We rent welding robots to fabrication shops by the month, and they come back knocked about by people who were trained for a day. We need a floor-mounted six-axis arm for arc welding and light handling.

1. We take 400 arms a year, at a middle-of-the-market price.
2. It carries 10 kg at its flange and reaches 1,476 mm from the first axis to the wrist's centre.
3. Tools hang off-centre: allow 15 N·m about each of the first two wrist axes and 10 N·m about the last. Knocks reach 300 N, downward at the flange.
4. The first three axes turn at 170°/s or more, the wrist axes at 400°/s. The first axis swings at least 300° in all.
5. It returns to a taught point within ±0.1 mm.
6. It weighs no more than 165 kg and is lifted by one hook.
7. It stands on our pedestals: tops 350 mm square, four M16 on a 260 mm square. Tools fit ISO 9409-1-50-4-M6.
8. Our controllers stand beside it. They supply 220 V servo power through one heavy-duty size 24 B connector. Air comes at 6 bar in a 6 mm tube.
9. Near the wrist, tools need three separately switched air outlets, 24 V and ten signals.
10. It is sealed to IP54 against grinding dust and splashes.
11. Hirers run arms into the ends of travel at full speed. After that only a cheap part may need changing, on site, with the arm still bolted down.
12. The wrist end suffers most. It must be exchangeable without cutting a wire.
13. It keeps its position through nine months in store without power.
14. The maker is a medium-sized machine builder with welding, grinding, sheet-metal, milling, gear-cutting, turning and paint shops. Suppliers provide forgings, extrusions, mouldings, castings and standard drives.

---

**What full reach asks of the joints**

With the arm stretched out level, the flange lies 640 + √(779² + 160²) = 1,435 mm from the shoulder axis. The 10 kg load gives 141 N·m there. The links beyond the shoulder, estimated at 58 kg, add about 370 N·m, so axis 2 holds about 510 N·m. A 300 N knock in place of the load makes it about 800 N·m.

At the elbow the lever is 795 mm. Axis 3 holds about 170 N·m, and 330 N·m in a knock. At the wrist a knock acts on 101 mm, which is 30 N·m.

**Placing the links**

The shoulder axis lies 449 mm up and 140 mm forward. The upper arm is 640 mm long, the forearm's axis is offset by 160 mm, and the wrist centre lies 678 mm along it. Reach is 140 + 640 + √(678² + 160²) = 1,476.6 mm.

The elbow's motor could sit at the shoulder and drive through a parallel linkage. That would move 3.2 kg inward by 640 mm and save 20 N·m, 3 % of axis 2's rating. It would cost extra rods and joints and limit how far the arm folds, so the motor stays at the elbow.

A balancing spring is the other way to relieve axis 2. A 600 N·m drive holds the arm without one, so there is no spring to wear or release. The arm hangs on one side of the shoulder, because the reducer's own main bearings carry it. A fork round the shoulder would need a second bearing in line.

**Three large drives that take knocks**

Axes 1 to 3 use bought cycloidal reducers. Strain-wave units would be lighter, but their thin flexible cups suit shock less well.

Axis 2 has a 2 kW motor and 121:1. At 3,000 rpm the motor gives 6.4 N·m, or 770 N·m before losses, so the reducer's 600 N·m sets the rating; the peak is 1,500 N·m. Its output is held by 23 M8 screws, each of which resists 1.4 kN of slip at that peak. Axis 3 has 750 W and 121:1, for 230 N·m rated and 610 N·m peak.

Axis 1 needs a hollow centre for the leads, so its 2 kW motor stands beside it. A 22:86 spur pair and a 32.54:1 reducer give 127:1, with 490 N·m rated and 1,200 N·m peak. The spur gears are quenched and tempered 42CrMo4, hobbed last on ground seats. Case-hardened teeth would carry more, but would need grinding after the quench. The pair has 0.08 mm of backlash, which is 0.08/86/32.54 × 1,476 = 0.04 mm at full reach.

**A slim wrist with its motors close by**

Wrist motors in the elbow would need nested shafts through the forearm, just where the leads must pass. So motors 5 and 6, of 200 W, lie across the fork and drive by toothed belts. At axis 6's peak the belt pulls only 34/50/0.019 = 36 N.

The fork's cheek is 12 mm thick, so axis 5 takes an ultra-flat strain-wave unit 29.7 mm long. It gives 24 N·m rated and 51 N·m peak, against about 17 N·m and 32 N·m. Axis 6 runs through mitre gears and 50:1, for 16 N·m rated. Its bevel shaft rides in the wrist, so tilting turns the flange by a fiftieth of the tilt; the controller must correct that.

Axis 4 has a 400 W motor, a 43:61 pair and a hollow 50:1 strain-wave unit, for 36 N·m rated. Its bearing bears 580 N·m of tilt; the knock puts 300 × 0.613 = 184 N·m on it, besides the forearm's weight.

**Links at 400 a year**

Four hundred sets repay patterns and core boxes, but hardly die-casting tools for large cored housings. Weldments would need long fixturing and stress relief. So the large links are sand castings with machined seats. That asks for draft, 3 mm of stock on seats, and cores that can leave by the openings.

The base is cast iron with 12 mm walls, since its weight loads no joint. Turret, upper arm, elbow, forearm tube and fork are A356. Strength does not govern the 94 × 76 mm tube: a knock gives 300 × 555/46,700 = 3.6 MPa, and A356 yields at about 80 even as cast.

The wrist body and side covers are milled from 6061-T6. Flat covers are laser-cut, and hubs, shafts and sleeves are turned. Axis 2's peak torque alone pulls each of two floor bolts with 1,500/(2 × 0.26) = 2.9 kN, little for an M16 of class 8.8 with its proof load of about 90 kN.

**Ends of travel as spare parts**

A rigid stop would send the blow into the reducer. On axis 1 a steel dog under the turret meets a 20 mm post of soft S355 in a polyurethane sleeve. The drive's peak is 1,200/0.122 = 9.8 kN. The post's skin starts to yield at π × 20³/32 × 345/30 = 9.0 kN, but its whole section only at 20³/6 × 345/30 = 15 kN, and it bends over at about 23 kN, at 510 MPa. So the drive alone leaves it almost straight, and a crash bends it.

The post stands in a steel block screwed in from inside the base. Block and bent post drop down and leave by the rear window, with the floor bolts untouched.

Axes 2 and 3 land on polyurethane caps over cast lugs. I estimate that axis 2's cap can take 430 J against 354 J, and axis 3's 150 J against 83 J. That doesn't show the motors' own energy, or what drive and weight add while a cap gives.

**Leads that turn with the arm**

Leads could run inside every joint, but then axes 2 and 3 would need larger hollow reducers. Instead the leads rise through axis 1, leave in a corrugated conduit, pass through the hollow upper arm and enter the elbow. The two outside loops can snag, but they are easy to reach.

Axis 1 twists the leads by 170° over 0.48 m, 354° a metre, in cable rated for 360°, so at least 0.472 m must lie between the clamps. Axis 4 twists them by 165° over 0.37 m, about 450° a metre, in cable rated for 900°. Acetal liners keep them off the steel sleeves.

Three valves in the elbow need one air tube through the first three axes instead of three. Two AA lithium cells in the base (only their board is drawn) back up the encoders: 2 × 2.4 Ah/0.6 mA = 8,000 hours.

**Keeping dust out and grease in**

Covers lie on 1 mm gaskets squeezed to 0.8 mm. O-rings seal the reducers' pilots and the flanges of the motors that face grease. Those motors, 1 to 4, are bought with shaft seals to protect their brakes.

**Assembly and exchange**

Reducer 1 goes into the turret, and both onto the base. The main harness is drawn up, then come the shoulder drive, upper arm, preassembled elbow and preassembled forearm. Pilots centre the links, and a diamond pin clocks each reducer's output.

The harness is in two parts that meet at five keyed plugs behind the elbow's rear cover. To exchange the wrist end, a fitter opens that cover and the leads' clamp, parts the plugs, air tubes and earth lead, and takes out six M8. Axes 5 and 6 must then be zeroed again.

**Check against the brief**

1. Volume suits the processes; price not costed, for which I still need quotes.
2. Reach met at 1,476 mm. Payload met by rating: axis 2 uses 510 of 600 N·m and axis 3 about 170 of 230.
3. Met by rating: axes 4, 5 and 6 give 36, 24 and 16 N·m against 18, 17 and 10 with the wrist's own weight, and every peak exceeds the knock.
4. Met with 192, 206 and 219°/s, then 450, 450 and 720°/s, from motors bought for at least 4,450 rpm on the first three axes and 6,100 rpm on the last three. At 3,000 rpm axis 2 would reach only 3,000 × 6/121 = 149°/s. Axis 1 swings 340°. Raising the full load at full reach and speed takes axis 2 about 510 × 3.6 = 1.8 kW before losses, close to its motor's 2 kW, so it can do that only in short moves.
5. To be tested; axis 1's gears alone may use 0.04 mm.
6. Met: 147 kg, with a thread on top of the elbow for one M12 eye bolt, which is rated for 340 kg. The arm must first be posed with axis 2 at 16° back, the forearm level and no tool. The base has no lifting threads.
7. Met: the flange's front 9 mm are turned to the standard's 63 mm, since at 77 mm it would take only tools that centre in its 31.5 mm bore. Its screws allow that: their counterbores reach only 50 + 7.5 = 57.5 mm. The rim behind stays at 77 mm, for the slot that zeroes axis 6. The feet cover 298 × 304 mm, and both hole patterns fit.
8. Met: one size 24 B socket feeds the 220 V motors, and the air inlet takes a 6 mm tube.
9. Met: three air outlets, and a 12-pole socket with 24 V, six inputs and four outputs.
10. To be tested.
11. Axes 1 to 3 to be crash-tested. First I must add up each blow's whole energy, and the torque that the stopped motor puts on its reducer; a cap that falls short must be enlarged. Missed on axes 4 and 5, which have only the controller's limits. Before release each needs a stop with a cheap buffer, sized for the blow at full speed. I have still to work out the energy of motor, gears and load, and a buffer soft enough to keep the reducer, through which the motor is stopped, below its peak torque. Axis 4 travels 330°, because 380° would leave no room for a fixed stop; the other 30° are for the stop and its buffer. Axis 6 has no end to strike: no lead runs through it, and only a tool's own leads can wind up.
12. Met: with the rear cover and the leads' clamp open, five plugs, three air tubes, an earth screw and six M8 free it.
13. Met with fresh cells: 8,000 hours against about 6,600.
14. Met for castings, machined parts and sheet metal; the battery board, harnesses, plating and blackening need suppliers that the brief doesn't name.

Two other weak spots are my own trade-offs. Each hard crash on axis 1 costs a post. Reducer 4's seals take 0.85 of the 1.77 N·m that reach it. One hazard is still open. When a brake is released by hand, the arm sinks slowly only if the controller shorts that motor's windings. Otherwise it can fall on someone, so I make it a rule for the controllers that a brake can be released by hand only while those windings are shorted. The controllers are the buyer's, who has yet to agree to it. Before any arm is hired out, that lock must be tested, and the sinking too, at full load. The model doesn't have the stops of axes 4 and 5 yet.

design.py (build123d, millimetres) builds the pieces and their assembly, and ends with product, the parts list, where each made piece names the folder of its shop programs. Part 1 of 5:

FILE: design.py
import math
from functools import cache
from typing import NamedTuple

from build123d import *


# ---------------------------------------------------------------- skeleton
SHOULDER_X, SHOULDER_Z = 140, 449
ARM_LENGTH = 640
ELBOW_OFFSET = 160
FOREARM_LENGTH = 678
FLANGE_X = 101
POSE_2, POSE_3 = -22, -2.5  # degrees forward from the upright arm and the level forearm
RANGE_2, RANGE_3, OVERRUN = (-95, 150), (-185, 85), 1.5  # degrees; the buffers touch so far beyond each end

# Base and turret are drawn in the floor's frame; the other links about their own axes.
FLOOR = Location()
ARM = Pos(SHOULDER_X, 0, SHOULDER_Z) * Rot(0, POSE_2, 0)
ELBOW = ARM * Pos(0, 0, ARM_LENGTH) * Rot(0, POSE_3, 0)
FORK = ELBOW * Pos(FOREARM_LENGTH, 0, ELBOW_OFFSET)
FLIP, DOWN = Rot(180, 0, 0), Rot(0, 0, -90)

DRAFT = 1.5
STOCK = 3  # left on cast faces that are machined
SPOT = 2  # depth of a spot face
LEAD = 0.8  # lead-in chamfer of seats and spigots
PLAY = 0.04  # a spigot is this much under its bore
GRIP = 0.008  # interference of a bearing's ring
FLOAT = 0.3  # end play of a bearing that only supports
GASKET_T, GASKET = 1, 0.8  # a flat gasket, free and squeezed
PITCH = {3: 0.5, 4: 0.7, 5: 0.8, 6: 1, 8: 1.25, 10: 1.5, 12: 1.75, 14: 1, 16: 1.5, 25: 1.5, 28: 1.5, 36: 1.5}
TAP_DRILL = {3: 2.5, 4: 3.3, 5: 4.2, 6: 5, 8: 6.8, 10: 8.5, 12: 10.2, 14: 13, 16: 14.5, 25: 23.5, 36: 34.5}
CLEAR = {3: 3.4, 4: 4.5, 5: 5.5, 6: 6.6, 8: 9, 10: 11}
HEAD = {3: (5.5, 2.5), 4: (7, 3), 5: (8.5, 4), 6: (10, 5), 8: (13, 6), 10: (16, 8)}  # ISO 4762: head, key
KEY = {3: (1.2, 1.4), 5: (2, 2.3), 6: (2.5, 2.8)}  # DIN 6885, by width: how far the key stands out of the shaft, and the depth of the hub's keyway
SLIP = 0.02  # a hole that slides over a shaft, key or dowel is this much larger
LARGE_DOWEL, SMALL_DOWEL = 8, 5  # each link sits on a pilot and is clocked by one dowel
# Each dowel is a diamond pin. Its lands lie across the radius, so it clocks the link and leaves the centring to the pilot.
LARGE_DOWEL_L, LARGE_HEAD, HUB_DOWEL_L, HUB_HEAD = 20, (10, 10), 15, (6, 6.5)  # the head, by diameter and length, stands in the reducer
WRIST_DOWEL_L, WRIST_HEAD = 12, (SMALL_DOWEL, 6)  # without a shoulder, at both ends of the forearm tube and on reducers 5 and 6
PIN_PRESS, PIN_FIT, PIN_LAND, PIN_FLANK = 0.014, 0.01, 0.2, 30  # shank over (n6) and head under (g6) the size; a land's width, in diameters; degrees of a flank
PIN_ROOM = 0.3  # over the head: its shoulder lies on the link, and the floor of the reducer's hole shuts it in
GAUGE_PIN = 6  # zeroing: at 0 degrees it passes through one link of an axis into a reamed hole in the other


# ---------------------------------------------------------------- planes, outlines and features
def level(z, way=1, x=0, y=0):
    """A face that looks up (or down); sketches on it read x, y."""
    return Plane((x, y, z), (1, 0, 0), (0, 0, way))


def side(y, way=-1, x=0, z=0):
    """A face that looks to the right side (or the left); sketches on it read x, z."""
    return Plane((x, y, z), (1, 0, 0), (0, way, 0))


def end(x, way=1, y=0, z=0):
    """A face that looks forward (or back); sketches on it read y, z."""
    return Plane((x, y, z), (0, 1, 0), (way, 0, 0))


def polar(r, angle, x=0, y=0):
    return x + r * math.cos(math.radians(angle)), y + r * math.sin(math.radians(angle))


def ring(pcd, count, start=0):
    return [polar(pcd / 2, start + 360 * k / count) for k in range(count)]


def oblong(u0, u1, v0, v1, r):
    return [(u1 - r, v0 + r, r), (u1 - r, v1 - r, r), (u0 + r, v1 - r, r), (u0 + r, v0 + r, r)]


def disc(d, u=0, v=0):
    return [(u, v, d / 2)]


def grown(arcs, by):
    return [(u, v, r + by) for u, v, r in arcs]


def tangents(arcs, inset=0):
    """For each arc (centre u, v, radius; negative in a hollow corner) of an anticlockwise outline: its start, middle and end."""
    normals = [math.atan2(b[1] - a[1], b[0] - a[0]) - math.acos((a[2] - b[2]) / math.dist(a[:2], b[:2])) for a, b in zip(arcs, arcs[1:] + arcs[:1])]
    spans = []
    for (u, v, r), before, after in zip(arcs, normals[-1:] + normals, normals):
        sweep = (after - before) % math.tau if r > 0 else -((before - after) % math.tau)
        spans.append([polar(r - inset, math.degrees(before + sweep * t), u, v) for t in (0, 0.5, 1)])
    return spans


def outline(arcs, inset=0):
    """The closed wire of these arcs and the straight lines that touch them."""
    if len(arcs) == 1:
        return Wire.make_circle(arcs[0][2] - inset, level(0, 1, *arcs[0][:2]))
    spans = tangents(arcs, inset)
    return Wire([edge for a, b in zip(spans, spans[1:] + spans[:1]) for edge in (Edge.make_three_point_arc(*a), Edge.make_line(a[2], b[0]))])


def prism(arcs, face, a, b, inset=0):
    """The outline carried from face(a) to face(b)."""
    return Solid.extrude(Face(face(a) * outline(arcs, inset)), face(b).origin - face(a).origin)


def drafted(arcs, face, a, b, parting=None, edges=(0, 0), draft=DRAFT, inset=0):
    """A cast body from face(a) to face(b), widest at the parting (or at a), with these radii on its two rims."""
    parting = a if parting is None else parting
    stations = [a, parting, b] if min(a, b) < parting < max(a, b) else [a, b]
    body = Solid.make_loft([face(s) * outline(arcs, inset + abs(s - parting) * math.tan(math.radians(draft))) for s in stations], ruled=True)
    for s, radius in zip((a, b), edges):
        if radius:
            body = body.fillet(radius, [e for e in body.edges() if all(abs(face(s).to_local_coords(e @ t).Z) < 1e-4 for t in (0, 0.5, 1))])
    return body.solid()


def crowned(arcs, face, rows):
    """A smooth body through the outline at each (station, inset)."""
    return Solid.make_loft([face(s) * outline(arcs, inset) for s, inset in rows])


def turned(face, profile):
    """A body of revolution about the face's normal. Corners are (diameter, height), then a fillet (+) or chamfer (-)."""
    with BuildPart() as body:
        with BuildSketch(Plane(face.origin, face.x_dir, -face.y_dir)) as half:
            with BuildLine():
                Polyline(*[(c[0] / 2, c[1]) for c in profile], close=True)
            make_face()
            for d, h, size in (c for c in profile if len(c) == 3):
                (fillet if size > 0 else chamfer)(half.vertices().sort_by_distance((d / 2, h, 0))[0], abs(size))
        revolve(axis=Axis(face.origin, face.z_dir))
    return body.part.solid()


def rod(face, d, a, b):
    return Solid.make_cylinder(d / 2, abs(b - a), face.offset(min(a, b)))


class Holes(NamedTuple):
    """Drilled into a face at these spots. A blind hole ends in the drill's point; thread: tapped so deep; flat: a counterbore or spot face."""
    face: Plane
    spots: list
    d: float
    depth: float
    thread: float = 0
    flat: bool = False
    above: float = 0  # how far the metal stands over the face
    fine: float = 0  # the thread's pitch, if it is not the usual one

    def pitch(self):
        return self.fine or PITCH[self.d]

    def core(self):
        return math.floor(10 * (self.d - self.fine)) / 10 if self.fine else TAP_DRILL[self.d]

    def places(self, lift=0):
        return [Location(self.face) * Pos(u, v, lift) for u, v in self.spots]

    def points(self, lift=0):
        return [place.position for place in self.places(lift)]

    def tool(self):
        core = self.core() if 0 < self.thread < self.depth else self.d
        tapped = [(self.d, -self.thread), (core, -self.thread)] if core < self.d else []
        return turned(Plane.XY, [(0, self.above), (self.d, self.above), *tapped, (core, -self.depth), (0, -self.depth - (0 if self.flat else 0.3 * core))])


def tapped(face, spots, d, depth, through=False):
    return Holes(face, spots, d, depth, depth, True) if through else Holes(face, spots, d, depth + 3 * PITCH[d], depth)


def under(spot, d, depth, through=False):
    """The threads in the floors of these spot faces."""
    return tapped(spot.face.offset(-spot.depth), spot.spots, d, depth, through)


def through(face, spots, d, depth, above=0):
    return Holes(face, spots, d, depth, flat=True, above=above)


def from_other_side(spots):
    return [(u, -v) for u, v in spots]


class Seat(NamedTuple):
    """A bore with a flat floor, round the origin of the face at its mouth."""
    face: Plane
    d: float
    depth: float
    lead: float = LEAD

    def tool(self):
        mouth = [(self.d + 2 * self.lead, 0), (self.d, -self.lead)] if self.lead else [(self.d, 0)]
        return turned(self.face, [(0, 0), *mouth, (self.d, -self.depth), (0, -self.depth)])


class Flat(NamedTuple):
    """A milled face or pocket floor: what stands on it inside the outline is taken off, up to this height."""
    face: Plane
    arcs: list
    height: float
    inset: float = 0
    spigot: float = 0  # diameter of a boss that is left standing in the middle

    def tool(self):
        cut = prism(self.arcs, self.face.offset, 0, self.height, self.inset)
        return cut - rod(self.face, self.spigot, -1, self.height + 1) if self.spigot else cut


def machine(*features):
    """Cuts these features out of the part that is being built."""
    tools = [(feature.tool(), feature.places() if isinstance(feature, Holes) else [FLOOR]) for feature in features]
    add([place * tool for tool, places in tools for place in places], mode=Mode.SUBTRACT)


# ---------------------------------------------------------------- bought drives
class Motor(NamedTuple):
    frame: float
    pilot: float
    pilot_h: float
    pcd: float
    screw: int
    flange: float
    shaft: float
    shaft_l: float
    key: int
    stator: float  # depths behind the flange's face at which stator, brake and encoder end
    brake: float
    encoder: float
    seal: int  # bore of the O-ring in the flange's face

    def bolts(self):
        return ring(self.pcd, 4, 45)


LARGE_MOTOR = Motor(130, 110, 6, 145, 8, 12, 22, 55, 6, 100, 122, 160, 113)  # axes 1 and 2
ELBOW_MOTOR = Motor(80, 70, 3, 90, 6, 8, 19, 35, 6, 88, 122, 152, 73)  # axis 3
# Axis 4: 400 W put 1.77 N m on its reducer, whose seals take 0.85. The rated load moment, 18 N m with the wrist, asks for 74 % of that.
FOREARM_MOTOR = Motor(60, 50, 3, 70, 5, 6, 14, 30, 5, 66, 92, 112, 51)
SMALL_MOTOR = Motor(60, 50, 3, 70, 5, 6, 10, 21, 3, 52, 78, 98, 51)  # axes 5 and 6


class Cycloid(NamedTuple):
    """Heights count from the seat of the case's flange toward the output face, the pilot's away from it."""
    flange_d: float
    flange_h: float
    pilot_d: float
    pilot_h: float
    nose_d: float
    nose_h: float
    carrier_d: float
    output: float
    bore: float
    case_screw: int
    case_bolts: list
    output_screw: int
    output_bolts: list
    output_thread: float
    seal: int  # bore of the O-ring in the output face; it lies inside the circle of screws
    ports: list  # grease ways through the carrier, each with an O-ring of its own
    dowel: list
    small_bolts: list = []  # M6, one between the two large ones of each pair


SHOULDER_BOLTS = [polar(r, a + k) for a in (90, 210, 330) for r, ks in ((52, (-30, -15, 0, 15, 30)), (38.5, (-20, 0, 20))) for k in ks if (r, a + k) != (52, 90)]
ELBOW_BOLTS = [polar(33, a + k) for a in (90, 210, 330) for k in (-20, 20)]
REDUCER_1 = Cycloid(222, 24, 182, 29, 182, 38, 150, 46, 63, 8, ring(204, 12, 15), 10, ring(116, 9), 20, 67, [polar(58, -60)], [polar(58, 20)])
REDUCER_2 = Cycloid(183, 20, 160, 18, 150, 44, 138, 52, 25, 6, ring(172, 16, 11.25), 8, SHOULDER_BOLTS, 17, 32, [(0, -47)], [(0, 52)])
REDUCER_3 = Cycloid(133, 12, 113, 36, 104, 18, 94, 23, 19, 5, ring(123, 12, 15), 10, ELBOW_BOLTS, 18, 26, [(0, -33)], [polar(36, 150)], ring(80, 3, 90))
CYCLOID_1, RATIO_2, RATIO_3, RATIO_4, RATIO_5, RATIO_6 = 32.54, 121, 121, 50, 80, 50
MODULE_1, PINION_1_TEETH, GEAR_1_TEETH = 2, 22, 86
MODULE_4, PINION_4_TEETH, GEAR_4_TEETH = 1, 43, 61

# ---------------------------------------------------------------- base
BASE_PARTING, BASE_DECK, BASE_NECK, BASE_SEAT, BASE_CEILING = 8, 185, 205, 200, 175
BASE_BODY = [(0, 0, 131), (-138, 94, 14), (-138, -94, 14)]
BASE_ROOM = [(0, 0, 119), (-131, 83, 12), (-131, -83, 12)]
BASE_BLOCK = oblong(-163, -116, -113, 113, 10)
BASE_REAR = -158
FOOT, FOOT_H, FOOT_X, FOOT_Y = 90, 29, (-162, 140), 152
FOOT_BLEND = [(FOOT_H - 0.5, -6), (FOOT_H + 1, -2.4), (FOOT_H + 3.5, -0.2), (FOOT_H + 7, 1.6)]
BASE_WINDOW = oblong(-80, 80, 48, 158, 12)
SLEEVE_D, SLEEVE_BORE, SLEEVE_FLANGE, SLEEVE_TOP = 45, 39, 76, 328
# The turret's dog meets the base's stop post 0.8 degrees beyond each end of axis 1's range. The post's sleeve takes the drive's torque. In a crash at full
# speed, load and reach the post bends over in its trough at 23 kN and takes up 490 J. It stands in a block that is screwed in from inside the base:
# block, bent post and sleeve drop through the trough and come out of the rear window, with the robot left on its floor bolts.
STOP_RADIUS, STOP_ANGLE = 122, -23
STOP_AT = polar(STOP_RADIUS, STOP_ANGLE + 180)
STOP_FRAME = Pos(*STOP_AT) * Rot(0, 0, STOP_ANGLE)  # its x points to the axis
POST_D, POST_FOOT, POST_ROOT, POST_TOP = 20, 140, 170, 208
TROUGH, BLOCK_BOLTS, BLOCK_SEAT = [(0, 22, 14), (0, -22, 14)], [(30, 24), (30, -24)], 152
ZERO_1_AT = polar(144, 135)
BASE_CLIP_X, BASE_CLIP_Z = 104, 72
FLOOR_LEDGE = 11  # seat of the plate that shuts the base from below

BASE_SOLE = Flat(level(0, -1), oblong(-175, 155, -165, 165, 10), STOCK + 1)
BASE_TOP = Flat(level(BASE_NECK), disc(240), STOCK + 1)
BASE_BACK = Flat(end(BASE_REAR, -1), oblong(-165, 165, -205, 10, 5), 8)
BASE_PILOT = Seat(level(BASE_NECK), REDUCER_1.carrier_d + PLAY, BASE_NECK - BASE_SEAT)
BASE_SLEEVE_SEAT = Seat(level(BASE_SEAT), SLEEVE_FLANGE, 3, 0.5)
# four M16 floor bolts on a square of 260
FLOOR_HOLES = through(level(FOOT_H - SPOT), [(x, y) for x in (-142, 118) for y in (-130, 130)], 18, FOOT_H - SPOT)
FLOOR_SPOTS = through(level(FOOT_H), FLOOR_HOLES.spots, 30, SPOT, 6)
BASE_CARRIER_SPOTS = through(level(BASE_CEILING, -1), REDUCER_1.output_bolts, 18, 2, 1)
BASE_CARRIER_HOLES = through(level(BASE_CEILING + 2, -1), REDUCER_1.output_bolts, CLEAR[10], BASE_SEAT - BASE_CEILING - 2)
BASE_DOWEL = Holes(level(BASE_SEAT), from_other_side(REDUCER_1.dowel), LARGE_DOWEL, 10.5)
BASE_TOOLING_HOLES = through(level(BASE_SEAT), ring(116, 3, -20), CLEAR[6], BASE_SEAT - BASE_CEILING)  # they hold the casting on the mill; one lies under the dowel


def at_stop(z, way=1):
    return Plane(STOP_FRAME * Location(level(z, way)))


STOP_TROUGH = Flat(at_stop(BLOCK_SEAT), TROUGH, BASE_NECK - BLOCK_SEAT)
BLOCK_SPOTS = through(at_stop(BLOCK_SEAT - SPOT, -1), BLOCK_BOLTS, 25, SPOT, 1)
BLOCK_THREADS = under(BLOCK_SPOTS, 10, 20)
BASE_ZERO = Holes(level(BASE_NECK), [ZERO_1_AT], GAUGE_PIN, 12)
# the old grease of axis 1 leaves through the carrier and out of the neck
BASE_DRAIN_WELL = Holes(level(BASE_SEAT), from_other_side(REDUCER_1.ports), CLEAR[6], 9)
BASE_DRAIN = Holes(Plane(Rot(0, 0, 60) * Location(end(111.5, z=BASE_SEAT - 7.5))), [(0, 0)], 8, 54, 10, above=1)
EARTH_SPOT = 18
BASE_CLIP_THREAD = tapped(end(BASE_CLIP_X, -1, z=BASE_CLIP_Z), [(0, 0)], 6, 10)
BASE_EARTH_SPOT = through(level(BASE_CEILING, -1, -78, -50), [(0, 0)], EARTH_SPOT, SPOT, 1)
BASE_EARTH = under(BASE_EARTH_SPOT, 5, 10)
BASE_LEDGE = Flat(level(FLOOR_LEDGE, -1), grown(BASE_ROOM, 16), FLOOR_LEDGE + STOCK + 1)
FLOOR_SCREWS = tapped(BASE_LEDGE.face, [polar(125, a) for a in (-96, -48, 0, 48, 96)] + [(x, k * y) for x, y in ((-80, 111.5), (-144, 95.5), (-149, 32))
    for k in (1, -1)], 4, 10)
PANEL_Z, PANEL_T = 103, 4
PANEL_SCREWS = tapped(end(BASE_REAR, -1, z=PANEL_Z), [(u, v) for u in (-90, 90) for v in (-63, 0, 63)] + [(u, v) for u in (-30, 30) for v in (-63, 63)], 4, 9)


@cache
def base_blank():
    with BuildPart() as blank:
        add(drafted(BASE_BODY, level, BASE_PARTING, BASE_DECK, edges=(0, 8), draft=2))
        add(drafted(BASE_BLOCK, level, BASE_PARTING, BASE_DECK + 3, edges=(0, 4), draft=1.2))
        add(turned(level(0), [(0, BASE_DECK - 5), (234, BASE_DECK - 5), (233, BASE_DECK), (224, BASE_DECK, 4), (223, BASE_NECK + STOCK), (0, BASE_NECK + STOCK)]))
        for x in (FOOT_X[0], FOOT_X[1] - FOOT):
            for y in (-FOOT_Y, FOOT_Y - FOOT):
                foot = oblong(x, x + FOOT, y, y + FOOT, 9)
                add(drafted(foot, level, -STOCK, FOOT_H, BASE_PARTING, (0, 3)))
                if x > 0:
                    add(crowned(BASE_BODY, level, FOOT_BLEND) & drafted(foot, level, FOOT_H - 2, FOOT_H + 9, draft=12, inset=3.7))
        add(drafted(oblong(60, 133, -70, 70, 5), level, BASE_PARTING, FOOT_H - 2, edges=(0, 3)))
        add(drafted(oblong(-122, -90, -102, -86, 3), level, BASE_DECK - 8, BASE_DECK + 5, edges=(0, 1.5)))
        add(drafted(disc(29, *ZERO_1_AT), level, BASE_PARTING, BASE_NECK, edges=(0, 2)))
    return blank.part


@cache
def base_room():
    with BuildPart() as room:
        add(drafted(BASE_ROOM, level, BASE_PARTING, BASE_CEILING, edges=(0, 8), draft=2))
        add(prism(BASE_ROOM, level, -STOCK - 1, BASE_PARTING))
        add(rod(level(0), 44, BASE_CEILING - 1, BASE_NECK + STOCK + 1))
        add(prism(BASE_WINDOW, end, -170, -120))
        add([drafted([(-32, 36, 14), (-4, -26, 20), (31, -25, 14), (31, 25, 14)], at_stop, BASE_CEILING + 1, BLOCK_SEAT + SPOT, edges=(0, 3), draft=2),
             *[drafted(disc(22, *spot), at_stop, BLOCK_SEAT + SPOT + 1, BLOCK_SEAT - SPOT, draft=5) for spot in BLOCK_BOLTS],
             drafted(disc(26, 0, BASE_CLIP_Z), end, BASE_CLIP_X + 17, BASE_CLIP_X, edges=(0, 3), draft=5)], mode=Mode.SUBTRACT)
    return room.part


def make_base():
    with BuildPart() as base:
        add(base_blank())
        add(base_room(), mode=Mode.SUBTRACT)
        machine(BASE_SOLE, BASE_LEDGE, BASE_TOP, BASE_BACK, BASE_PILOT, BASE_SLEEVE_SEAT, BASE_TOOLING_HOLES, BASE_EARTH_SPOT, STOP_TROUGH)
        machine(FLOOR_SPOTS, FLOOR_HOLES, BASE_CARRIER_SPOTS, BASE_CARRIER_HOLES, BASE_DOWEL, BLOCK_SPOTS, BASE_ZERO, BASE_DRAIN_WELL)
        machine(BLOCK_THREADS, BASE_DRAIN, PANEL_SCREWS, FLOOR_SCREWS, BASE_CLIP_THREAD, BASE_EARTH)
    return base.part


# ---------------------------------------------------------------- turret
SKIRT_D, SKIRT_Z, TURRET_DECK = 268, 210, 311
SEAT_1 = BASE_SEAT + REDUCER_1.output
GEAR_1_Z, GEAR_1_W, GEAR_CEILING, GEAR_1_BEARING = 284, 13, 303, (60, 78, 10)
MOTOR_1_Y, MOTOR_1_Z = MODULE_1 * (PINION_1_TEETH + GEAR_1_TEETH) / 2, 361
SEAT_2, MOTOR_2_Y = -70, 41
DUCT_Y, DUCT_FACE = (-46, 39), -47.5
TURRET_WALL = [(-167, 306, 38), (115, 256, 10), (270, 245, -140), (SHOULDER_X, SHOULDER_Z, 101), (-55, 512, -100), (-137, 344, 68)]
DUCT_ROOM = [(-167, 306, 28), (-105, 293, -20), (122, 325, 12), (146, 346, 10), (SHOULDER_X, SHOULDER_Z, -90), (40, 441, 8), (-55, 512, -109), (-140, 348, 55)]
BOSS_POCKET, BOSS_POCKET_Y = oblong(-39, 39, 315, 344, 8), 68  # from the duct into the boss of motor 1, which would freeze last if it were solid
DUCT_COVER = [(-170, 302, 30), (-113, 305, -20), (-40, 362, 37), (-138, 338, 62)]
DUCT_COVER_T, DUCT_FITTING = 5, (-165, 312)
GLAND_SPOTS = [(-162, 348), (-138, 376), (-104, 376), (-126, 342)]  # power 1 and 2, encoder 1 and 2
LEDGE_TOP, RIB_X, BUFFER_2_Y = 378, 135, -60  # the upper arm's buffer lands on this ledge and this rib
TURRET_CLIP, SEAL_BOSS_Z = (-65, 20, 348), 326
DOG_FOOT, DOG_SUNK, DOG_BOLTS = [(-2, -22, 7.5), (0, 0, 7.5), (-2, 22, 7.5)], 17, [(-2, -22), (-2, 22)]
DOG_FACE = Plane((*polar(STOP_RADIUS, STOP_ANGLE), SKIRT_Z + DOG_SUNK), polar(1, STOP_ANGLE), (0, 0, -1))


def on_shoulder(y, way=-1):
    return side(y, way, SHOULDER_X, SHOULDER_Z)


TURRET_SOLE = Flat(level(SKIRT_Z, -1), disc(330), 8)
TURRET_SEAT_1 = Flat(level(SEAT_1, -1), disc(226), 8)
TURRET_PILOT_1 = Seat(level(SEAT_1, -1), REDUCER_1.pilot_d + PLAY, REDUCER_1.pilot_h + 4)
TURRET_BEARING_FACE = Flat(level(GEAR_CEILING, -1), disc(92), STOCK + 1)
TURRET_BEARING_SEAT = Seat(level(GEAR_CEILING, -1), GEAR_1_BEARING[1], GEAR_1_BEARING[2] + FLOAT, 0.5)
TURRET_SEAL_SEAT = Seat(TURRET_BEARING_SEAT.face.offset(-TURRET_BEARING_SEAT.depth), 62, 9, 0.5)
TURRET_CASE_1 = tapped(level(SEAT_1, -1), REDUCER_1.case_bolts, 8, 18)
TURRET_DOG_POCKET = Flat(DOG_FACE, DOG_FOOT, DOG_SUNK + 1, -PLAY)
TURRET_DOG_NOTCH = Flat(DOG_FACE.offset(DOG_SUNK - 6), oblong(-8, 24, -10, 10, 6.5), 7)
TURRET_DOG = tapped(DOG_FACE, DOG_BOLTS, 8, 19)
TURRET_ZERO_1 = through(level(SKIRT_Z, -1), from_other_side([ZERO_1_AT]), GAUGE_PIN, 16)
TURRET_ZERO_2 = Holes(level(SHOULDER_Z + 102, 1, SHOULDER_X, BUFFER_2_Y), [(0, 0)], GAUGE_PIN, 11, above=1)
TURRET_CLIP_THREAD = tapped(side(TURRET_CLIP[1]), [TURRET_CLIP[::2]], 6, 10)
MOTOR_1_FACE = level(MOTOR_1_Z, y=MOTOR_1_Y)
TURRET_PAD_1 = Flat(MOTOR_1_FACE, oblong(-110, 110, -65.5, 110, 31.5), 8)
TURRET_MOTOR_1 = Seat(MOTOR_1_FACE, LARGE_MOTOR.pilot + PLAY, LARGE_MOTOR.pilot_h + 1)
TURRET_PINION_HOLE = Seat(MOTOR_1_FACE.offset(-LARGE_MOTOR.pilot_h - 1), 56, 10, 0)
TURRET_MOTOR_1_BOLTS = tapped(MOTOR_1_FACE, LARGE_MOTOR.bolts(), 8, 15)
TURRET_SEAT_2 = Flat(on_shoulder(SEAT_2), disc(214), STOCK + 1)
TURRET_PILOT_2 = Seat(on_shoulder(SEAT_2), REDUCER_2.pilot_d + PLAY, REDUCER_2.pilot_h + 3)
TURRET_CASE_2 = tapped(on_shoulder(SEAT_2), REDUCER_2.case_bolts, 6, 17)
TURRET_PAD_2 = Flat(on_shoulder(MOTOR_2_Y, 1), disc(214), STOCK + 1)
TURRET_MOTOR_2 = Seat(on_shoulder(MOTOR_2_Y, 1), LARGE_MOTOR.pilot + PLAY, 27)
TURRET_MOTOR_2_BOLTS = tapped(on_shoulder(MOTOR_2_Y, 1), LARGE_MOTOR.bolts(), 8, 15)
TURRET_DUCT_FACE = Flat(side(DUCT_FACE), DUCT_COVER, STOCK + 1, -4)
DUCT_SCREWS = tapped(side(DUCT_FACE), [(-125, 393.5), (-78, 393), (-32, 391.5), (-178, 376.5), (-193.5, 332), (-122, 330), (-78, 331.5), (-32, 332.5), (-153, 288),
    (-188, 289)], 4, 9)
TURRET_GLAND_SPOTS = [through(side(DUCT_Y[1], 1), from_other_side(GLAND_SPOTS[k:k + 2]), d, SPOT) for k, d in ((0, 35), (2, 25))]
TURRET_GLANDS = [under(spots, d, 8, True) for spots, d in zip(TURRET_GLAND_SPOTS, (25, 16))]
TURRET_EARTH_SPOT = through(side(DUCT_Y[1] - 8), [(-97, 349)], EARTH_SPOT, SPOT, 1)
TURRET_EARTH = under(TURRET_EARTH_SPOT, 5, 10.5)
DUCT_PAD_X, DUCT_PAD_Z = (-138, -72), 421
DUCT_PAD_HOLES = tapped(level(DUCT_PAD_Z), [(x, y) for x in DUCT_PAD_X for y in (-20, 20)], 6, 9)
SKIRT_PAD_Y, SKIRT_PAD_Z = -138, 223
SKIRT_PLUGS = tapped(side(SKIRT_PAD_Y, z=SKIRT_PAD_Z), [(-25, 0), (25, 0)], 10, 12)
TURRET_GREASE_SPOTS = [through(side(MOTOR_1_Y + 45, 1, z=318), [(0, 0)], 14, SPOT, 2), through(level(SHOULDER_Z + 102, 1, SHOULDER_X, -32), [(0, 0)], 14, SPOT, 2)]
TURRET_GREASE = [under(spot, 8, depth, True) for spot, depth in zip(TURRET_GREASE_SPOTS, (15, 25))]
# the vent lets the air out while the gear room is filled
TURRET_VENT = through(level(TURRET_DECK + 1), [(-40, -70)], 8, TURRET_DECK + 1 - GEAR_CEILING, 1)._replace(thread=TURRET_DECK + 1 - GEAR_CEILING)


@cache
def turret_blank():
    """Parted on y = 0."""
    with BuildPart() as blank:
        add(turned(level(0), [(0, SKIRT_Z - 7), (SKIRT_D, SKIRT_Z - STOCK), (SKIRT_D, 277, 8), (238, 297, 4), (212, 299, 3), (208, TURRET_DECK, 4),
            (0, TURRET_DECK + 4)]))
        add(drafted(TURRET_WALL, side, *DUCT_Y, 0, (6, 6)))
        add(turned(on_shoulder(0, 1), [(0, SEAT_2 - STOCK), (203, SEAT_2 - STOCK), (205.5, -15), (208.2, -14), (209, 0), (206.5, MOTOR_2_Y + STOCK, 8),
            (0, MOTOR_2_Y + STOCK)]))
        add(drafted(DUCT_COVER, side, -38, DUCT_FACE - STOCK, inset=-2))
        add(drafted(oblong(-43, 43, SKIRT_PAD_Z - 11, SKIRT_PAD_Z + 11, 10), side, -118, SKIRT_PAD_Y, edges=(0, 2)))
        for ledge, y in ((oblong(6, 60, 305, 350, 4), -68), (oblong(22, 80, 306, LEDGE_TOP, 4), -69), (oblong(112, RIB_X, 292, 356, 5), -69)):
            add(drafted(ledge, side, -35, y, edges=(0, 2)))
        for x in DUCT_PAD_X:
            add(drafted(oblong(x - 12, x + 12, 405, DUCT_PAD_Z + 0.4, 3), side, -30, 30, 0))
        add(drafted(oblong(SHOULDER_X - 18, SHOULDER_X + 22, SHOULDER_Z + 92, SHOULDER_Z + 107, 2), side, -7, 7, 0))
        # axis 1's zeroing lug, and its motor's boss and pad
        add(drafted(oblong(ZERO_1_AT[0] - 11, ZERO_1_AT[0] + 11, SKIRT_Z - STOCK, SKIRT_Z + 16, 3), side, 55, ZERO_1_AT[1] + 10, edges=(0, 1.5), draft=1.1))
        add(prism([(0, MOTOR_1_Y, 46), (-44, 30, 10), (44, 30, 10)], level, 240, 352) & prism([(15, 245, 5), (170, 278, 5), (170, 345, 5), (15, 350, 5)], end, -70, 70))
        add(drafted(oblong(-70, 70, 336, MOTOR_1_Z + 5, 4), side, 30, MOTOR_1_Y + 70,
            draft=1.1) & prism([(44, MOTOR_1_Y + 44, 22), (-44, MOTOR_1_Y + 44, 22), (-66, 20, 4), (66, 20, 4)], level, 330, 370))
    return blank.part


@cache
def turret_room():
    """Reducer seat, gear room and cable duct: one core."""
    with BuildPart() as room:
        add(drafted(DUCT_ROOM, side, DUCT_Y[0] + 8, DUCT_Y[1] - 8, 0, (5, 5)))
        add(drafted(BOSS_POCKET, side, 0, BOSS_POCKET_Y, edges=(0, 5)))
        add(rod(level(0), 84, 300, SEAL_BOSS_Z), mode=Mode.SUBTRACT)
        add(turned(level(0), [(0, SKIRT_Z - 8), (230, SKIRT_Z - 8), (228, SEAT_1 - STOCK), (176, SEAT_1 - STOCK), (176, 276), (185, 278), (185, GEAR_CEILING, 3),
            (90, GEAR_CEILING),
                              (88, GEAR_CEILING - STOCK), (50, GEAR_CEILING - STOCK), (50, 335), (0, 335)]))
        add(turned(level(0, y=MOTOR_1_Y), [(0, 280), (60, 280, 3), (60, MOTOR_1_Z - 15), (0, MOTOR_1_Z - 15)]))
        add(prism(DUCT_COVER, side, -30, DUCT_FACE - STOCK - 1, 13))
        add([rod(side(DUCT_FACE, -1, x, z), 11, -16, 0) for x, z in DUCT_SCREWS.spots], mode=Mode.SUBTRACT)
        add(drafted(disc(22, *TURRET_CLIP[::2]), side, DUCT_Y[1] - 7, TURRET_CLIP[1], edges=(0, 2), draft=5), mode=Mode.SUBTRACT)
    return room.part


@cache
def shoulder_room():
    return turned(on_shoulder(0, 1), [(0, SEAT_2 - STOCK - 1), (154, SEAT_2 - STOCK - 1), (154, 2, 12), (100, 18, 6), (100, MOTOR_2_Y + STOCK + 1),
        (0, MOTOR_2_Y + STOCK + 1)])


def make_turret():
    with BuildPart() as turret:
        add(turret_blank())
        add([turret_room(), shoulder_room()], mode=Mode.SUBTRACT)
        machine(TURRET_SOLE, TURRET_SEAT_1, TURRET_PILOT_1, TURRET_BEARING_FACE, TURRET_BEARING_SEAT, TURRET_SEAL_SEAT, TURRET_CASE_1, TURRET_DOG_POCKET)
        machine(TURRET_DOG_NOTCH, TURRET_DOG, TURRET_ZERO_1, TURRET_ZERO_2, TURRET_CLIP_THREAD)
        machine(TURRET_PAD_1, TURRET_MOTOR_1, TURRET_PINION_HOLE, TURRET_MOTOR_1_BOLTS)
        machine(TURRET_SEAT_2, TURRET_PILOT_2, TURRET_CASE_2, TURRET_DUCT_FACE, DUCT_SCREWS, SKIRT_PLUGS, DUCT_PAD_HOLES, TURRET_EARTH_SPOT, TURRET_EARTH)
        machine(TURRET_PAD_2, TURRET_MOTOR_2, TURRET_MOTOR_2_BOLTS, *TURRET_GLAND_SPOTS, *TURRET_GLANDS, *TURRET_GREASE_SPOTS, *TURRET_GREASE, TURRET_VENT)
    return turret.part


# ---------------------------------------------------------------- upper arm
ARM_PARTING, ARM_FACE, ARM_GAP = -145, -222, 3
SEAT_3 = -114
OUTPUT_2, OUTPUT_3 = SEAT_2 - REDUCER_2.output, SEAT_3 - REDUCER_3.output
RECESS_2, RECESS_3, CLAMP_SEAT, PLATE_SEAT = -144, -157, -169, ARM_FACE + 1.6
ARM_FRONT = [(0, 0, 105), (481, 175, -400), (-1410, 420, 1500), (0, ARM_LENGTH, 79), (-545, 435, -500)]
# across the arm: y, z
ARM_SIDE = [(SEAT_2 - 10, -150, 10), (SEAT_2 - 20, 100, 20), (-19, 250, -120), (-39, 455, -100), (SEAT_3 - 40, 575, 40), (SEAT_3 - 10, 760, 10), (-153, 760, 10),
            (ARM_FACE + 400, 420, 400), (ARM_FACE + 70, 135, 70), (-216, -8, -60), (-146, -150, 10)]
LOWER_MOUTH = [(0, 20, 60), (-1, 96, 58)]
UPPER_MOUTH = [(19, 495, 43), (0, ARM_LENGTH, 53)]
TUNNEL = [(2, 194, 68), (22, 400, 58), (21, 480, 58), (-545, 435, -508.5)]
ARM_WALL, MOUTH_FLOOR, RECESS_2_D = 8, -154, 121
FLOOR_2, FLOOR_3 = RECESS_2 - SPOT, RECESS_3 - SPOT
CLAMP_SPOTS, CLAMP_SPAN = [(-4, 108), (12, 560)], 58
PLATE_SPOTS, PLATE_SPAN, PLATE_SIZE, PLATE_T, PLATE_EDGE = [(10, 193), (10, 353)], 50, (70, 22), 5, 2
# The hard stops of axes 2 and 3 are caps of polyurethane, 60 Shore D, each straddling a cast lug; squeezed to half, it takes up 14 J a cm3.
# Axis 2: 31 cm3 a side take 430 J, against 354 J at full speed, load and reach; the drive's peak torque is 18 MPa on them.
# Axis 3: 11 cm3 a side take 150 J, against 83 J; the drive's peak torque is 12 MPa.
# While a brake is released by hand, the controller shorts that motor's windings, so that the link creeps down onto its stop.
ARM_LUG_W, ARM_LUG_END, ARM_BUFFER_Y, ARM_BUFFER_R, ARM_BUFFER_TOP = 48, 134, (-72.5, -48), (104.5, 140), 144
ELBOW_LUG_AT, ELBOW_BUFFER_W, ELBOW_BUFFER_R, ELBOW_BUFFER_Y = Rot(0, 42, 0), 52, (79.5, 110), (-85, -110)
ELBOW_LUG_W, ELBOW_LUG_END, ELBOW_LUG_Y, STRIKER_R, STRIKER_Y = 18, 101, -106, 82, -88
LUG_PLAY, BUFFER_SEAT = 0.8, 4  # beside a lug's cast flanks; polyurethane under the head of a buffer's screw
ZERO_3_AT, ZERO_3_Y = (0, 87), -86


def on_elbow(y, way=-1):
    return side(y, way, 0, ARM_LENGTH)


def on_pad(link, pad, radii):
    """Where a pad, a plane of that link, lies at these distances from the axis: (x, z) in the other link's frame."""
    face = Plane(link * Location(pad))
    foot = face.z_dir * face.origin.dot(face.z_dir)
    along = (Vector(face.origin.X, 0, face.origin.Z) - foot).normalized()
    return [(p.X, p.Z) for p in (foot + along * math.sqrt(r**2 - foot.length**2) for r in radii)]


def rounded(points, r):
    """The anticlockwise outline with these corners, each rounded."""
    corners, arcs = [Vector(*p) for p in points], []
    for before, here, after in zip(corners[-1:] + corners, corners, corners[1:] + corners[:1]):
        a, b = (before - here).normalized(), (after - here).normalized()
        centre = here + (a + b) * r / a.cross(b).length
        arcs.append((centre.X, centre.Y, r))
    return arcs


# The faces that meet at the two ends of each range, in the upper arm's frame
ON_LEDGE, ON_RIB = (on_pad(Rot(0, -angle, 0) * Pos(-SHOULDER_X, 0, -SHOULDER_Z), pad, (ARM_BUFFER_R[0] - 8, ARM_BUFFER_R[1]))
    for angle, pad in ((RANGE_2[0] - OVERRUN, level(LEDGE_TOP, 1, 36)), (RANGE_2[1] + OVERRUN, end(RIB_X, z=329))))
ON_BACK, ON_FRONT = (on_pad(Rot(0, angle + k * OVERRUN, 0) * ELBOW_LUG_AT, end(k * ELBOW_BUFFER_W / 2, k, z=ELBOW_LUG_END), (STRIKER_R - 8, ELBOW_BUFFER_R[1] + 4))
    for angle, k in zip(RANGE_3, (-1, 1)))
ARM_BUFFER = rounded([*ON_RIB, (28, ARM_BUFFER_TOP), (-28, ARM_BUFFER_TOP), *ON_LEDGE[::-1]], 3)
STRIKER = rounded([*ON_BACK, (16, -116), *ON_FRONT[::-1]], 3)  # the arm's lug, on which the elbow's buffer lands


def lug(width, length):
    return oblong(-width / 2, width / 2, length - 38, length, 7)


def lug_end(frame, face, width, length, height):
    """One pass of the cutter across the end of a lug: the seat of its buffer."""
    return Flat(Plane(frame * Location(face)), [(k * width / 2, -face.z_dir.Y * (length + 10), 10) for k in (-1, 1)], height)


ARM_LUG_SEAT = lug_end(FLOOR, side(SEAT_2 - ARM_GAP, 1), ARM_LUG_W, ARM_LUG_END, 26)
ARM_BUFFER_THREADS = tapped(level(ARM_LUG_END, y=BUFFER_2_Y), [(-14, 0), (14, 0)], 5, 10)
ARM_RIM_2 = Flat(side(SEAT_2 - ARM_GAP, 1), disc(214), 24)
ARM_BELL_2 = Seat(side(SEAT_2 - ARM_GAP, 1), 188, REDUCER_2.output - ARM_GAP - 4)
ARM_PILOT_2 = Seat(side(OUTPUT_2 + 4, 1), REDUCER_2.carrier_d + PLAY, 4)
ARM_RIM_3 = Flat(on_elbow(SEAT_3 - ARM_GAP, 1), disc(163), STOCK + 1)
ARM_BELL_3 = Seat(on_elbow(SEAT_3 - ARM_GAP, 1), 139, REDUCER_3.output - ARM_GAP - 3)
ARM_PILOT_3 = Seat(on_elbow(OUTPUT_3 + 3, 1), REDUCER_3.carrier_d + PLAY, 3)
ARM_SPOTS_2 = through(side(FLOOR_2), SHOULDER_BOLTS, 14.5, SPOT, 2)
ARM_SPOTS_3 = through(on_elbow(FLOOR_3), ELBOW_BOLTS, 18, SPOT, 1)
ARM_BOLTS_2 = through(side(RECESS_2), SHOULDER_BOLTS, CLEAR[8], OUTPUT_2 - RECESS_2)
ARM_BOLTS_3 = through(on_elbow(RECESS_3), ELBOW_BOLTS, CLEAR[10], OUTPUT_3 - RECESS_3)
ARM_SMALL_SPOTS_3 = through(on_elbow(FLOOR_3), REDUCER_3.small_bolts, 12, SPOT, 1)
ARM_SMALL_BOLTS_3 = through(on_elbow(RECESS_3), REDUCER_3.small_bolts, CLEAR[6], OUTPUT_3 - RECESS_3)
ARM_GREASE_2 = tapped(side(FLOOR_2), REDUCER_2.ports, 10, OUTPUT_2 - FLOOR_2, True)
ARM_GREASE_3 = tapped(on_elbow(FLOOR_3), REDUCER_3.ports, 10, OUTPUT_3 - FLOOR_3, True)
CLAMP_SEATS = [Flat(side(CLAMP_SEAT, -1, x, z), oblong(-41, 41, -16, 16, 10.5), STOCK + 1) for x, z in CLAMP_SPOTS]
CLAMP_SCREWS = tapped(side(CLAMP_SEAT), [(x + k * CLAMP_SPAN / 2, z) for x, z in CLAMP_SPOTS for k in (-1, 1)], 5, 10)
PLATE_SEATS = [Flat(side(PLATE_SEAT, -1, x, z), [(k * (PLATE_SIZE[0] - PLATE_SIZE[1]) / 2, 0, PLATE_SIZE[1] / 2 + 0.5) for k in (1, -1)], 2) for x, z in PLATE_SPOTS]
PLATE_SCREWS = tapped(side(PLATE_SEAT), [(x + k * PLATE_SPAN / 2, z) for x, z in PLATE_SPOTS for k in (-1, 1)], 3, ARM_FACE + ARM_WALL - PLATE_SEAT, True)
ARM_DOWEL_2 = Holes(side(OUTPUT_2, 1), from_other_side(REDUCER_2.dowel), LARGE_DOWEL, 10.5)
ARM_DOWEL_3 = Holes(on_elbow(OUTPUT_3, 1), from_other_side(REDUCER_3.dowel), LARGE_DOWEL, 10.5)
ARM_ZERO_2 = through(ARM_BUFFER_THREADS.face, [(0, 0)], GAUGE_PIN, 28)
ZERO_HOLE = through(on_elbow(ARM_PARTING), [ZERO_3_AT], GAUGE_PIN, SEAT_3 - ARM_GAP - ARM_PARTING)
FRONT_THREAD = tapped(end(80, 1, -135, 550), [(0, 0)], 8, 14)  # a spare mounting thread, closed by a screw
FRONT_SEAT = Flat(side(-143, 1, 80, 550), oblong(0, 30, -18, 18, 10.5), 32)

@cache
def arm_blank():
    with BuildPart() as blank:
        add(drafted(ARM_FRONT, side, -60, -235, ARM_PARTING, draft=1.2))
        add(prism(ARM_SIDE, end, -150, 150), mode=Mode.INTERSECT)
        flanks = [e for f in blank.faces() if max(abs(f.normal_at(e @ 0.3).X) for e in f.edges()) < 1e-6 for e in f.edges()]
        rims = [e for e in flanks if flanks.count(e) == 1]
        fillet([e for e in rims if (e @ 0.5).Y < ARM_PARTING], 10)
        fillet([e for e in rims if (e @ 0.5).Y > ARM_PARTING], 4.5)
        # the zeroing lug runs on to the parting
        add(drafted([(42, ARM_LENGTH + 55, 6), (0, ARM_LENGTH + 86, 10), (-42, ARM_LENGTH + 55, 6)], side, ARM_PARTING, SEAT_3 - 1))
        # only the two rims keep stock for the mill
        for rim, reach in ((ARM_RIM_2, 320), (ARM_RIM_3, 260)):
            d = 2 * rim.arcs[0][2] - 5
            add(turned(rim.face, [(d + 1, -0.3), (reach, -0.3), (reach, 6), (d, 6)]), mode=Mode.SUBTRACT)
        add(drafted(lug(ARM_LUG_W, ARM_LUG_END + 2), side, SEAT_2 - 32, ARM_BUFFER_Y[1] - 2, draft=1.2, inset=-0.6) - turned(ARM_RIM_2.face, [(0, -1), (208, -1), (210, 30), (0, 30)]))
        add(drafted(STRIKER, on_elbow, SEAT_3 - 22, STRIKER_Y, draft=1.2, inset=-0.7) - turned(ARM_RIM_3.face, [(0, -1), (2 * STRIKER_R, -1), (2 * STRIKER_R + 2, 32), (0, 32)]))
        for face, seat, depth in ((ARM_RIM_2.face, ARM_BELL_2, ARM_BELL_2.depth - STOCK), (ARM_RIM_3.face, ARM_BELL_3, ARM_BELL_3.depth - STOCK)):
            add(turned(face, [(0, 6), (seat.d - 2 * STOCK, 6), (seat.d - 2 * STOCK - 4, -depth, 5), (0, -depth)]), mode=Mode.SUBTRACT)
    return blank.part


@cache
def arm_room():
    """The two mouths and the tunnel between them: one core."""
    with BuildPart() as room:
        add(prism(TUNNEL, side, -70, -230) & prism(ARM_SIDE, end, -150, 150, ARM_WALL))
        for mouth, floor in ((LOWER_MOUTH, MOUTH_FLOOR), (UPPER_MOUTH, FLOOR_3)):
            add(drafted(mouth, side, ARM_FACE - 28, floor, edges=(0, 4), inset=-1.5))
        add(drafted(disc(RECESS_2_D), side, ARM_FACE, FLOOR_2, edges=(0, 2), draft=1, inset=-1.6))
        for x, z in CLAMP_SPOTS:
            add(drafted(oblong(x - 39, x + 39, z - 14, z + 14, 9), side, MOUTH_FLOOR + 6, CLAMP_SEAT - STOCK), mode=Mode.SUBTRACT)
    return room.part


def make_upper_arm():
    with BuildPart() as arm:
        add(arm_blank())
        add(arm_room(), mode=Mode.SUBTRACT)
        machine(ARM_RIM_2, ARM_BELL_2, ARM_PILOT_2, ARM_RIM_3, ARM_BELL_3, ARM_PILOT_3, ARM_SPOTS_2, ARM_SPOTS_3, *CLAMP_SEATS, *PLATE_SEATS)
        machine(ARM_BOLTS_2, ARM_BOLTS_3, ARM_GREASE_2, ARM_GREASE_3, CLAMP_SCREWS, PLATE_SCREWS, ZERO_HOLE, FRONT_SEAT, FRONT_THREAD)
        machine(ARM_SMALL_SPOTS_3, ARM_SMALL_BOLTS_3, ARM_LUG_SEAT, ARM_BUFFER_THREADS, ARM_DOWEL_2, ARM_DOWEL_3, ARM_ZERO_2)
    return arm.part


ARM_BUFFER_POCKET = Flat(side(ARM_BUFFER_Y[1]), oblong(-ARM_LUG_W / 2 - LUG_PLAY, ARM_LUG_W / 2 + LUG_PLAY, 96, ARM_LUG_END, 2.6), ARM_BUFFER_Y[1] - ARM_BUFFER_Y[0])
ARM_BUFFER_HOLLOW = Flat(ARM_BUFFER_POCKET.face, disc(2 * ARM_BUFFER_R[0]), ARM_BUFFER_POCKET.height)
ARM_BUFFER_SEATS = through(level(ARM_BUFFER_TOP, y=BUFFER_2_Y), ARM_BUFFER_THREADS.spots, 10, ARM_BUFFER_TOP - ARM_LUG_END - BUFFER_SEAT)
ARM_BUFFER_HOLES = through(ARM_BUFFER_THREADS.face.offset(BUFFER_SEAT), ARM_BUFFER_THREADS.spots, CLEAR[5], BUFFER_SEAT)
ARM_BUFFER_PIN_WAY = through(ARM_BUFFER_SEATS.face, ARM_ZERO_2.spots, GAUGE_PIN + 2, ARM_BUFFER_SEATS.depth + BUFFER_SEAT)


def make_arm_buffer():
    with BuildPart() as buffer:
        add(prism(ARM_BUFFER, side, *ARM_BUFFER_Y))
        machine(ARM_BUFFER_POCKET, ARM_BUFFER_HOLLOW, ARM_BUFFER_SEATS, ARM_BUFFER_HOLES, ARM_BUFFER_PIN_WAY)
    return buffer.part


# ---------------------------------------------------------------- elbow
ELBOW_Y, ELBOW_REAR, ELBOW_FRONT, SEAT_4 = (-84, 47), -30, 153, 166
MOTOR_3_Y, MOTOR_3_WALL, MOTOR_4_X = -40, 21, 84
MOTOR_4_Z = ELBOW_OFFSET - MODULE_4 * (PINION_4_TEETH + GEAR_4_TEETH) / 2
GEAR_4_X, GEAR_4_W, GEAR_4_WALL = 101, 10, 98
GEAR_4_ROOM, GEAR_4_FACED = 78, 66  # cored; its rear wall is faced beyond the gear's tips, and stays thick over the motor's blind threads
WAVE_4_FLANGE, WAVE_4_BODY, WAVE_4_DEPTH, WAVE_4_OUTPUT, WAVE_4_INPUT = (142, 11), 115, 26.5, (100, 29), (50, 34.5)
WAVE_4_BOLTS, WAVE_4_OUT_BOLTS, WAVE_4_IN_BOLTS, WAVE_4_DOWEL = ring(132, 12, 15), ring(86, 12), ring(43, 6), [polar(45, 15)]
NOSE_D, ZERO_4_X = WAVE_4_FLANGE[0], 160.5  # the bell overlaps the nose as a labyrinth in front of the reducer's own seal
ELBOW_NECK = [(0, 0, 81), (124, 150, 26), (-4, 165, 26), (-67, 103, -40)]
NECK_CROWNS = [(0, 0), (-28, 1.6), (-56, 6.5), (ELBOW_Y[0], 15)], [(0, 0), (16, 0.9), (30, 3.5), (41, 8.5), (ELBOW_Y[1], 14)]
NECK_ROOM = [(64, 47, 9), (MOTOR_4_X - STOCK - 10, 62, 10), (MOTOR_4_X - STOCK - 10, 146, 10), (0, 146, 10), (2, 79, 8), (0, 0, -68)]
ELBOW_BARREL = [(0, MOTOR_4_Z, 54), (0, ELBOW_OFFSET, 76)]
ENTRY_PLATE, ENTRY_Y, ENTRY_T = oblong(12, 145, 130, 196, 6), -85.5, 4
ENTRY_WINDOW = oblong(26, 131, 143, 183, 10)


def on_forearm(x, way=1):
    return end(x, way, z=ELBOW_OFFSET)


ELBOW_SEAT_3 = Flat(side(SEAT_3), disc(170), STOCK + 1)
ELBOW_PILOT_3 = Seat(side(SEAT_3), REDUCER_3.pilot_d + PLAY, REDUCER_3.pilot_h + 2)
ELBOW_CASE_3 = tapped(side(SEAT_3), REDUCER_3.case_bolts, 5, 15)
ELBOW_ENTRY_FACE = Flat(side(ENTRY_Y), ENTRY_PLATE, STOCK + 1, -5)
ENTRY_SCREWS = tapped(side(ENTRY_Y), [(x, z) for x in (18, 46, 139.5) for z in (136, 190)] + [(18, 163), (139.5, 163)], 4, 6.5)
ELBOW_PAD_3 = Flat(side(MOTOR_3_Y, 1), disc(108), STOCK + 1)
ELBOW_MOTOR_3 = Seat(side(MOTOR_3_Y, 1), ELBOW_MOTOR.pilot + PLAY, MOTOR_3_WALL + 1)
ELBOW_MOTOR_3_BOLTS = tapped(side(MOTOR_3_Y, 1), ELBOW_MOTOR.bolts(), 6, 14)
ELBOW_SEAT_4 = Flat(on_forearm(SEAT_4), disc(160), STOCK + 1)
ELBOW_NOSE = Flat(on_forearm(ELBOW_FRONT), disc(170), SEAT_4 - ELBOW_FRONT + 1, spigot=NOSE_D)
ELBOW_PILOT_4 = Seat(on_forearm(SEAT_4), WAVE_4_BODY + PLAY, WAVE_4_DEPTH + 2)
ELBOW_CASE_4 = tapped(on_forearm(SEAT_4), WAVE_4_BOLTS, 5, 15)
ELBOW_SEAL_FACE = Flat(on_forearm(GEAR_4_WALL), disc(GEAR_4_FACED), STOCK + 1)
ELBOW_SEAL_SEAT = Seat(on_forearm(GEAR_4_WALL), 46, 7.5, 0.5)
ELBOW_SLEEVE_HOLE = through(on_forearm(GEAR_4_WALL - 7.5), [(0, 0)], 37, GEAR_4_WALL - MOTOR_4_X - 3.5)
MOTOR_4_FACE = end(MOTOR_4_X, -1, z=MOTOR_4_Z)
ELBOW_BACK = Flat(end(ELBOW_REAR, -1), [(u, -v, r) for u, v, r in ELBOW_BARREL], 38, -3)
ELBOW_PAD_4 = Flat(MOTOR_4_FACE, oblong(-32.5, 32.5, -32.5, 32.5, 10.5), STOCK + 1)
ELBOW_MOTOR_4 = Seat(MOTOR_4_FACE, FOREARM_MOTOR.pilot + PLAY, GEAR_4_WALL - MOTOR_4_X + 1, 0)
ELBOW_MOTOR_4_BOLTS = tapped(MOTOR_4_FACE, FOREARM_MOTOR.bolts(), 5, 11)
REAR_SCREWS = tapped(on_forearm(ELBOW_REAR, -1), [polar(70.5, a) for a in (0, 180, 225, 270, 315)] + [polar(48.5, a, 0, ELBOW_OFFSET - MOTOR_4_Z) for a in (35, 90, 145)],
    4, 9)
TOP_PAD_X, TOP_PAD_Z = (10, 88), 239
TOP_PAD_HOLES = tapped(level(TOP_PAD_Z), [(x, y) for x in TOP_PAD_X for y in (-24, 24)], 6, 8)
# grease ways: in and out at axis 4's gears, and out at axis 3
ELBOW_GREASE_SPOTS = [through(side(76, 1, 110, ELBOW_OFFSET), [(0, 0)], 12, SPOT, 1), through(side(54, 1, 112, 98), [(0, 0)], 12, 4, 4)]
ELBOW_GREASE = [Holes(spot.face.offset(-spot.depth), spot.spots, 8, depth, 10) for spot, depth in zip(ELBOW_GREASE_SPOTS, (37, 28))]
ELBOW_DRAIN = Holes(level(-78, -1, 0, -69), [(0, 0)], 8, 26, 10, above=1)
ELBOW_EARTH_SPOT = through(end(MOTOR_4_X - STOCK, -1, -20, 209), [(0, 0)], EARTH_SPOT, SPOT, 1)
ELBOW_EARTH = under(ELBOW_EARTH_SPOT, 5, 10.5)
ELBOW_CLIP_SPOT = through(on_forearm(MOTOR_4_X - STOCK, -1), [(-27, -17), (-30, 7)], 14, SPOT, 1)  # for the posts of the plug plate
ELBOW_CLIP_THREAD = under(ELBOW_CLIP_SPOT, 6, 8.5)
ELBOW_ZERO_3 = Holes(side(ZERO_3_Y), [ZERO_3_AT], GAUGE_PIN, 8)
ELBOW_LUG_SEAT, LUG_END = lug_end(ELBOW_LUG_AT, side(ELBOW_Y[0] - 0.5), ELBOW_LUG_W, ELBOW_LUG_END, 24), level(ELBOW_LUG_END, y=-96)
ELBOW_BUFFER_THREAD = tapped(Plane(ELBOW_LUG_AT * Location(LUG_END)), [(0, 0)], 5, 10)
ELBOW_ZERO_4 = Holes(side(NOSE_D / 2, 1, ZERO_4_X, ELBOW_OFFSET), [(0, 0)], GAUGE_PIN, 8)
# For one eye bolt DIN 580 M12 (340 kg, collar 30)
# With axis 2 at -16 degrees, the forearm level and no tool, the eye stands straight above the centre of gravity.
LIFTING_SPOTS = through(level(ELBOW_OFFSET + 76), [(114, 0)], 32, SPOT, 1)
LIFTING_THREADS = Holes(LIFTING_SPOTS.face.offset(-SPOT), LIFTING_SPOTS.spots, 12, 26, 22)


@cache
def elbow_blank():
    """Parted on y = 0."""
    with BuildPart() as blank:
        add([crowned(ELBOW_NECK, side, rows) for rows in NECK_CROWNS])
        add(drafted(oblong(-26, 151, 122, 203, 9), side, 0, ELBOW_Y[0] - 0.5, edges=(0, 6)))
        add(drafted(disc(158.5), side, -20, SEAT_3 - STOCK))
        add(ELBOW_LUG_AT * drafted(lug(ELBOW_LUG_W, ELBOW_LUG_END + 2), side, -70, ELBOW_LUG_Y, inset=-0.6))
        add(drafted(disc(17, *ZERO_3_AT), side, -76, ZERO_3_Y, draft=3))
        add(drafted(ENTRY_PLATE, side, -76, ENTRY_Y - STOCK, inset=-2))
        add(prism(ELBOW_BARREL, end, ELBOW_REAR - 7, 140) & drafted(oblong(ELBOW_REAR - 5, 141, 20, 260, 5), side, -90, 90, 0, draft=1.2))
        add(turned(on_forearm(0), [(0, 120), (153, 120), (153, ELBOW_FRONT + 2), (NOSE_D + 2 * STOCK, ELBOW_FRONT + STOCK), (NOSE_D + 2 * STOCK, SEAT_4 + 2),
            (0, SEAT_4 + STOCK + 1)]))
        add(turned(end(0, z=140), [(0, 131), (151, 134, 3), (151, ELBOW_FRONT - 3, 3), (0, ELBOW_FRONT - 0.5)]))
        add(turned(end(0, z=95), [(0, 50), (101, 52), (104, 142, 8), (0, 144)]))
        for x in TOP_PAD_X:
            add(drafted(oblong(x - 9, x + 9, 220, TOP_PAD_Z + 0.4, 2), side, -33, 33, 0))
    return blank.part


@cache
def elbow_room():
    """Motor room, cable way and gear room: one core"""
    with BuildPart() as room:
        add(prism(ELBOW_BARREL, end, ELBOW_REAR - 8, MOTOR_4_X - STOCK, 10))
        add(drafted(oblong(-15, 129, 141, 185, 10), side, -75, -47, edges=(4, 4)))
        add(drafted(NECK_ROOM, side, -72, 35, edges=(6, 6), draft=0.5))
        add(prism(ENTRY_WINDOW, side, -70, ENTRY_Y - STOCK - 1))
        step, d = SEAT_4 - ELBOW_PILOT_4.depth + STOCK, WAVE_4_BODY - 2 * STOCK
        add(turned(on_forearm(0), [(0, GEAR_4_WALL + STOCK), (GEAR_4_ROOM, GEAR_4_WALL + STOCK, 1.5), (GEAR_4_ROOM, step), (d, step), (d, SEAT_4 + STOCK + 2),
            (0, SEAT_4 + STOCK + 2)]))
        add(turned(end(0, z=MOTOR_4_Z), [(0, MOTOR_4_X - STOCK - 1), (44, MOTOR_4_X - STOCK - 1), (44, GEAR_4_WALL), (55, GEAR_4_WALL), (55, 130, 4), (0, 130)]))
    return room.part
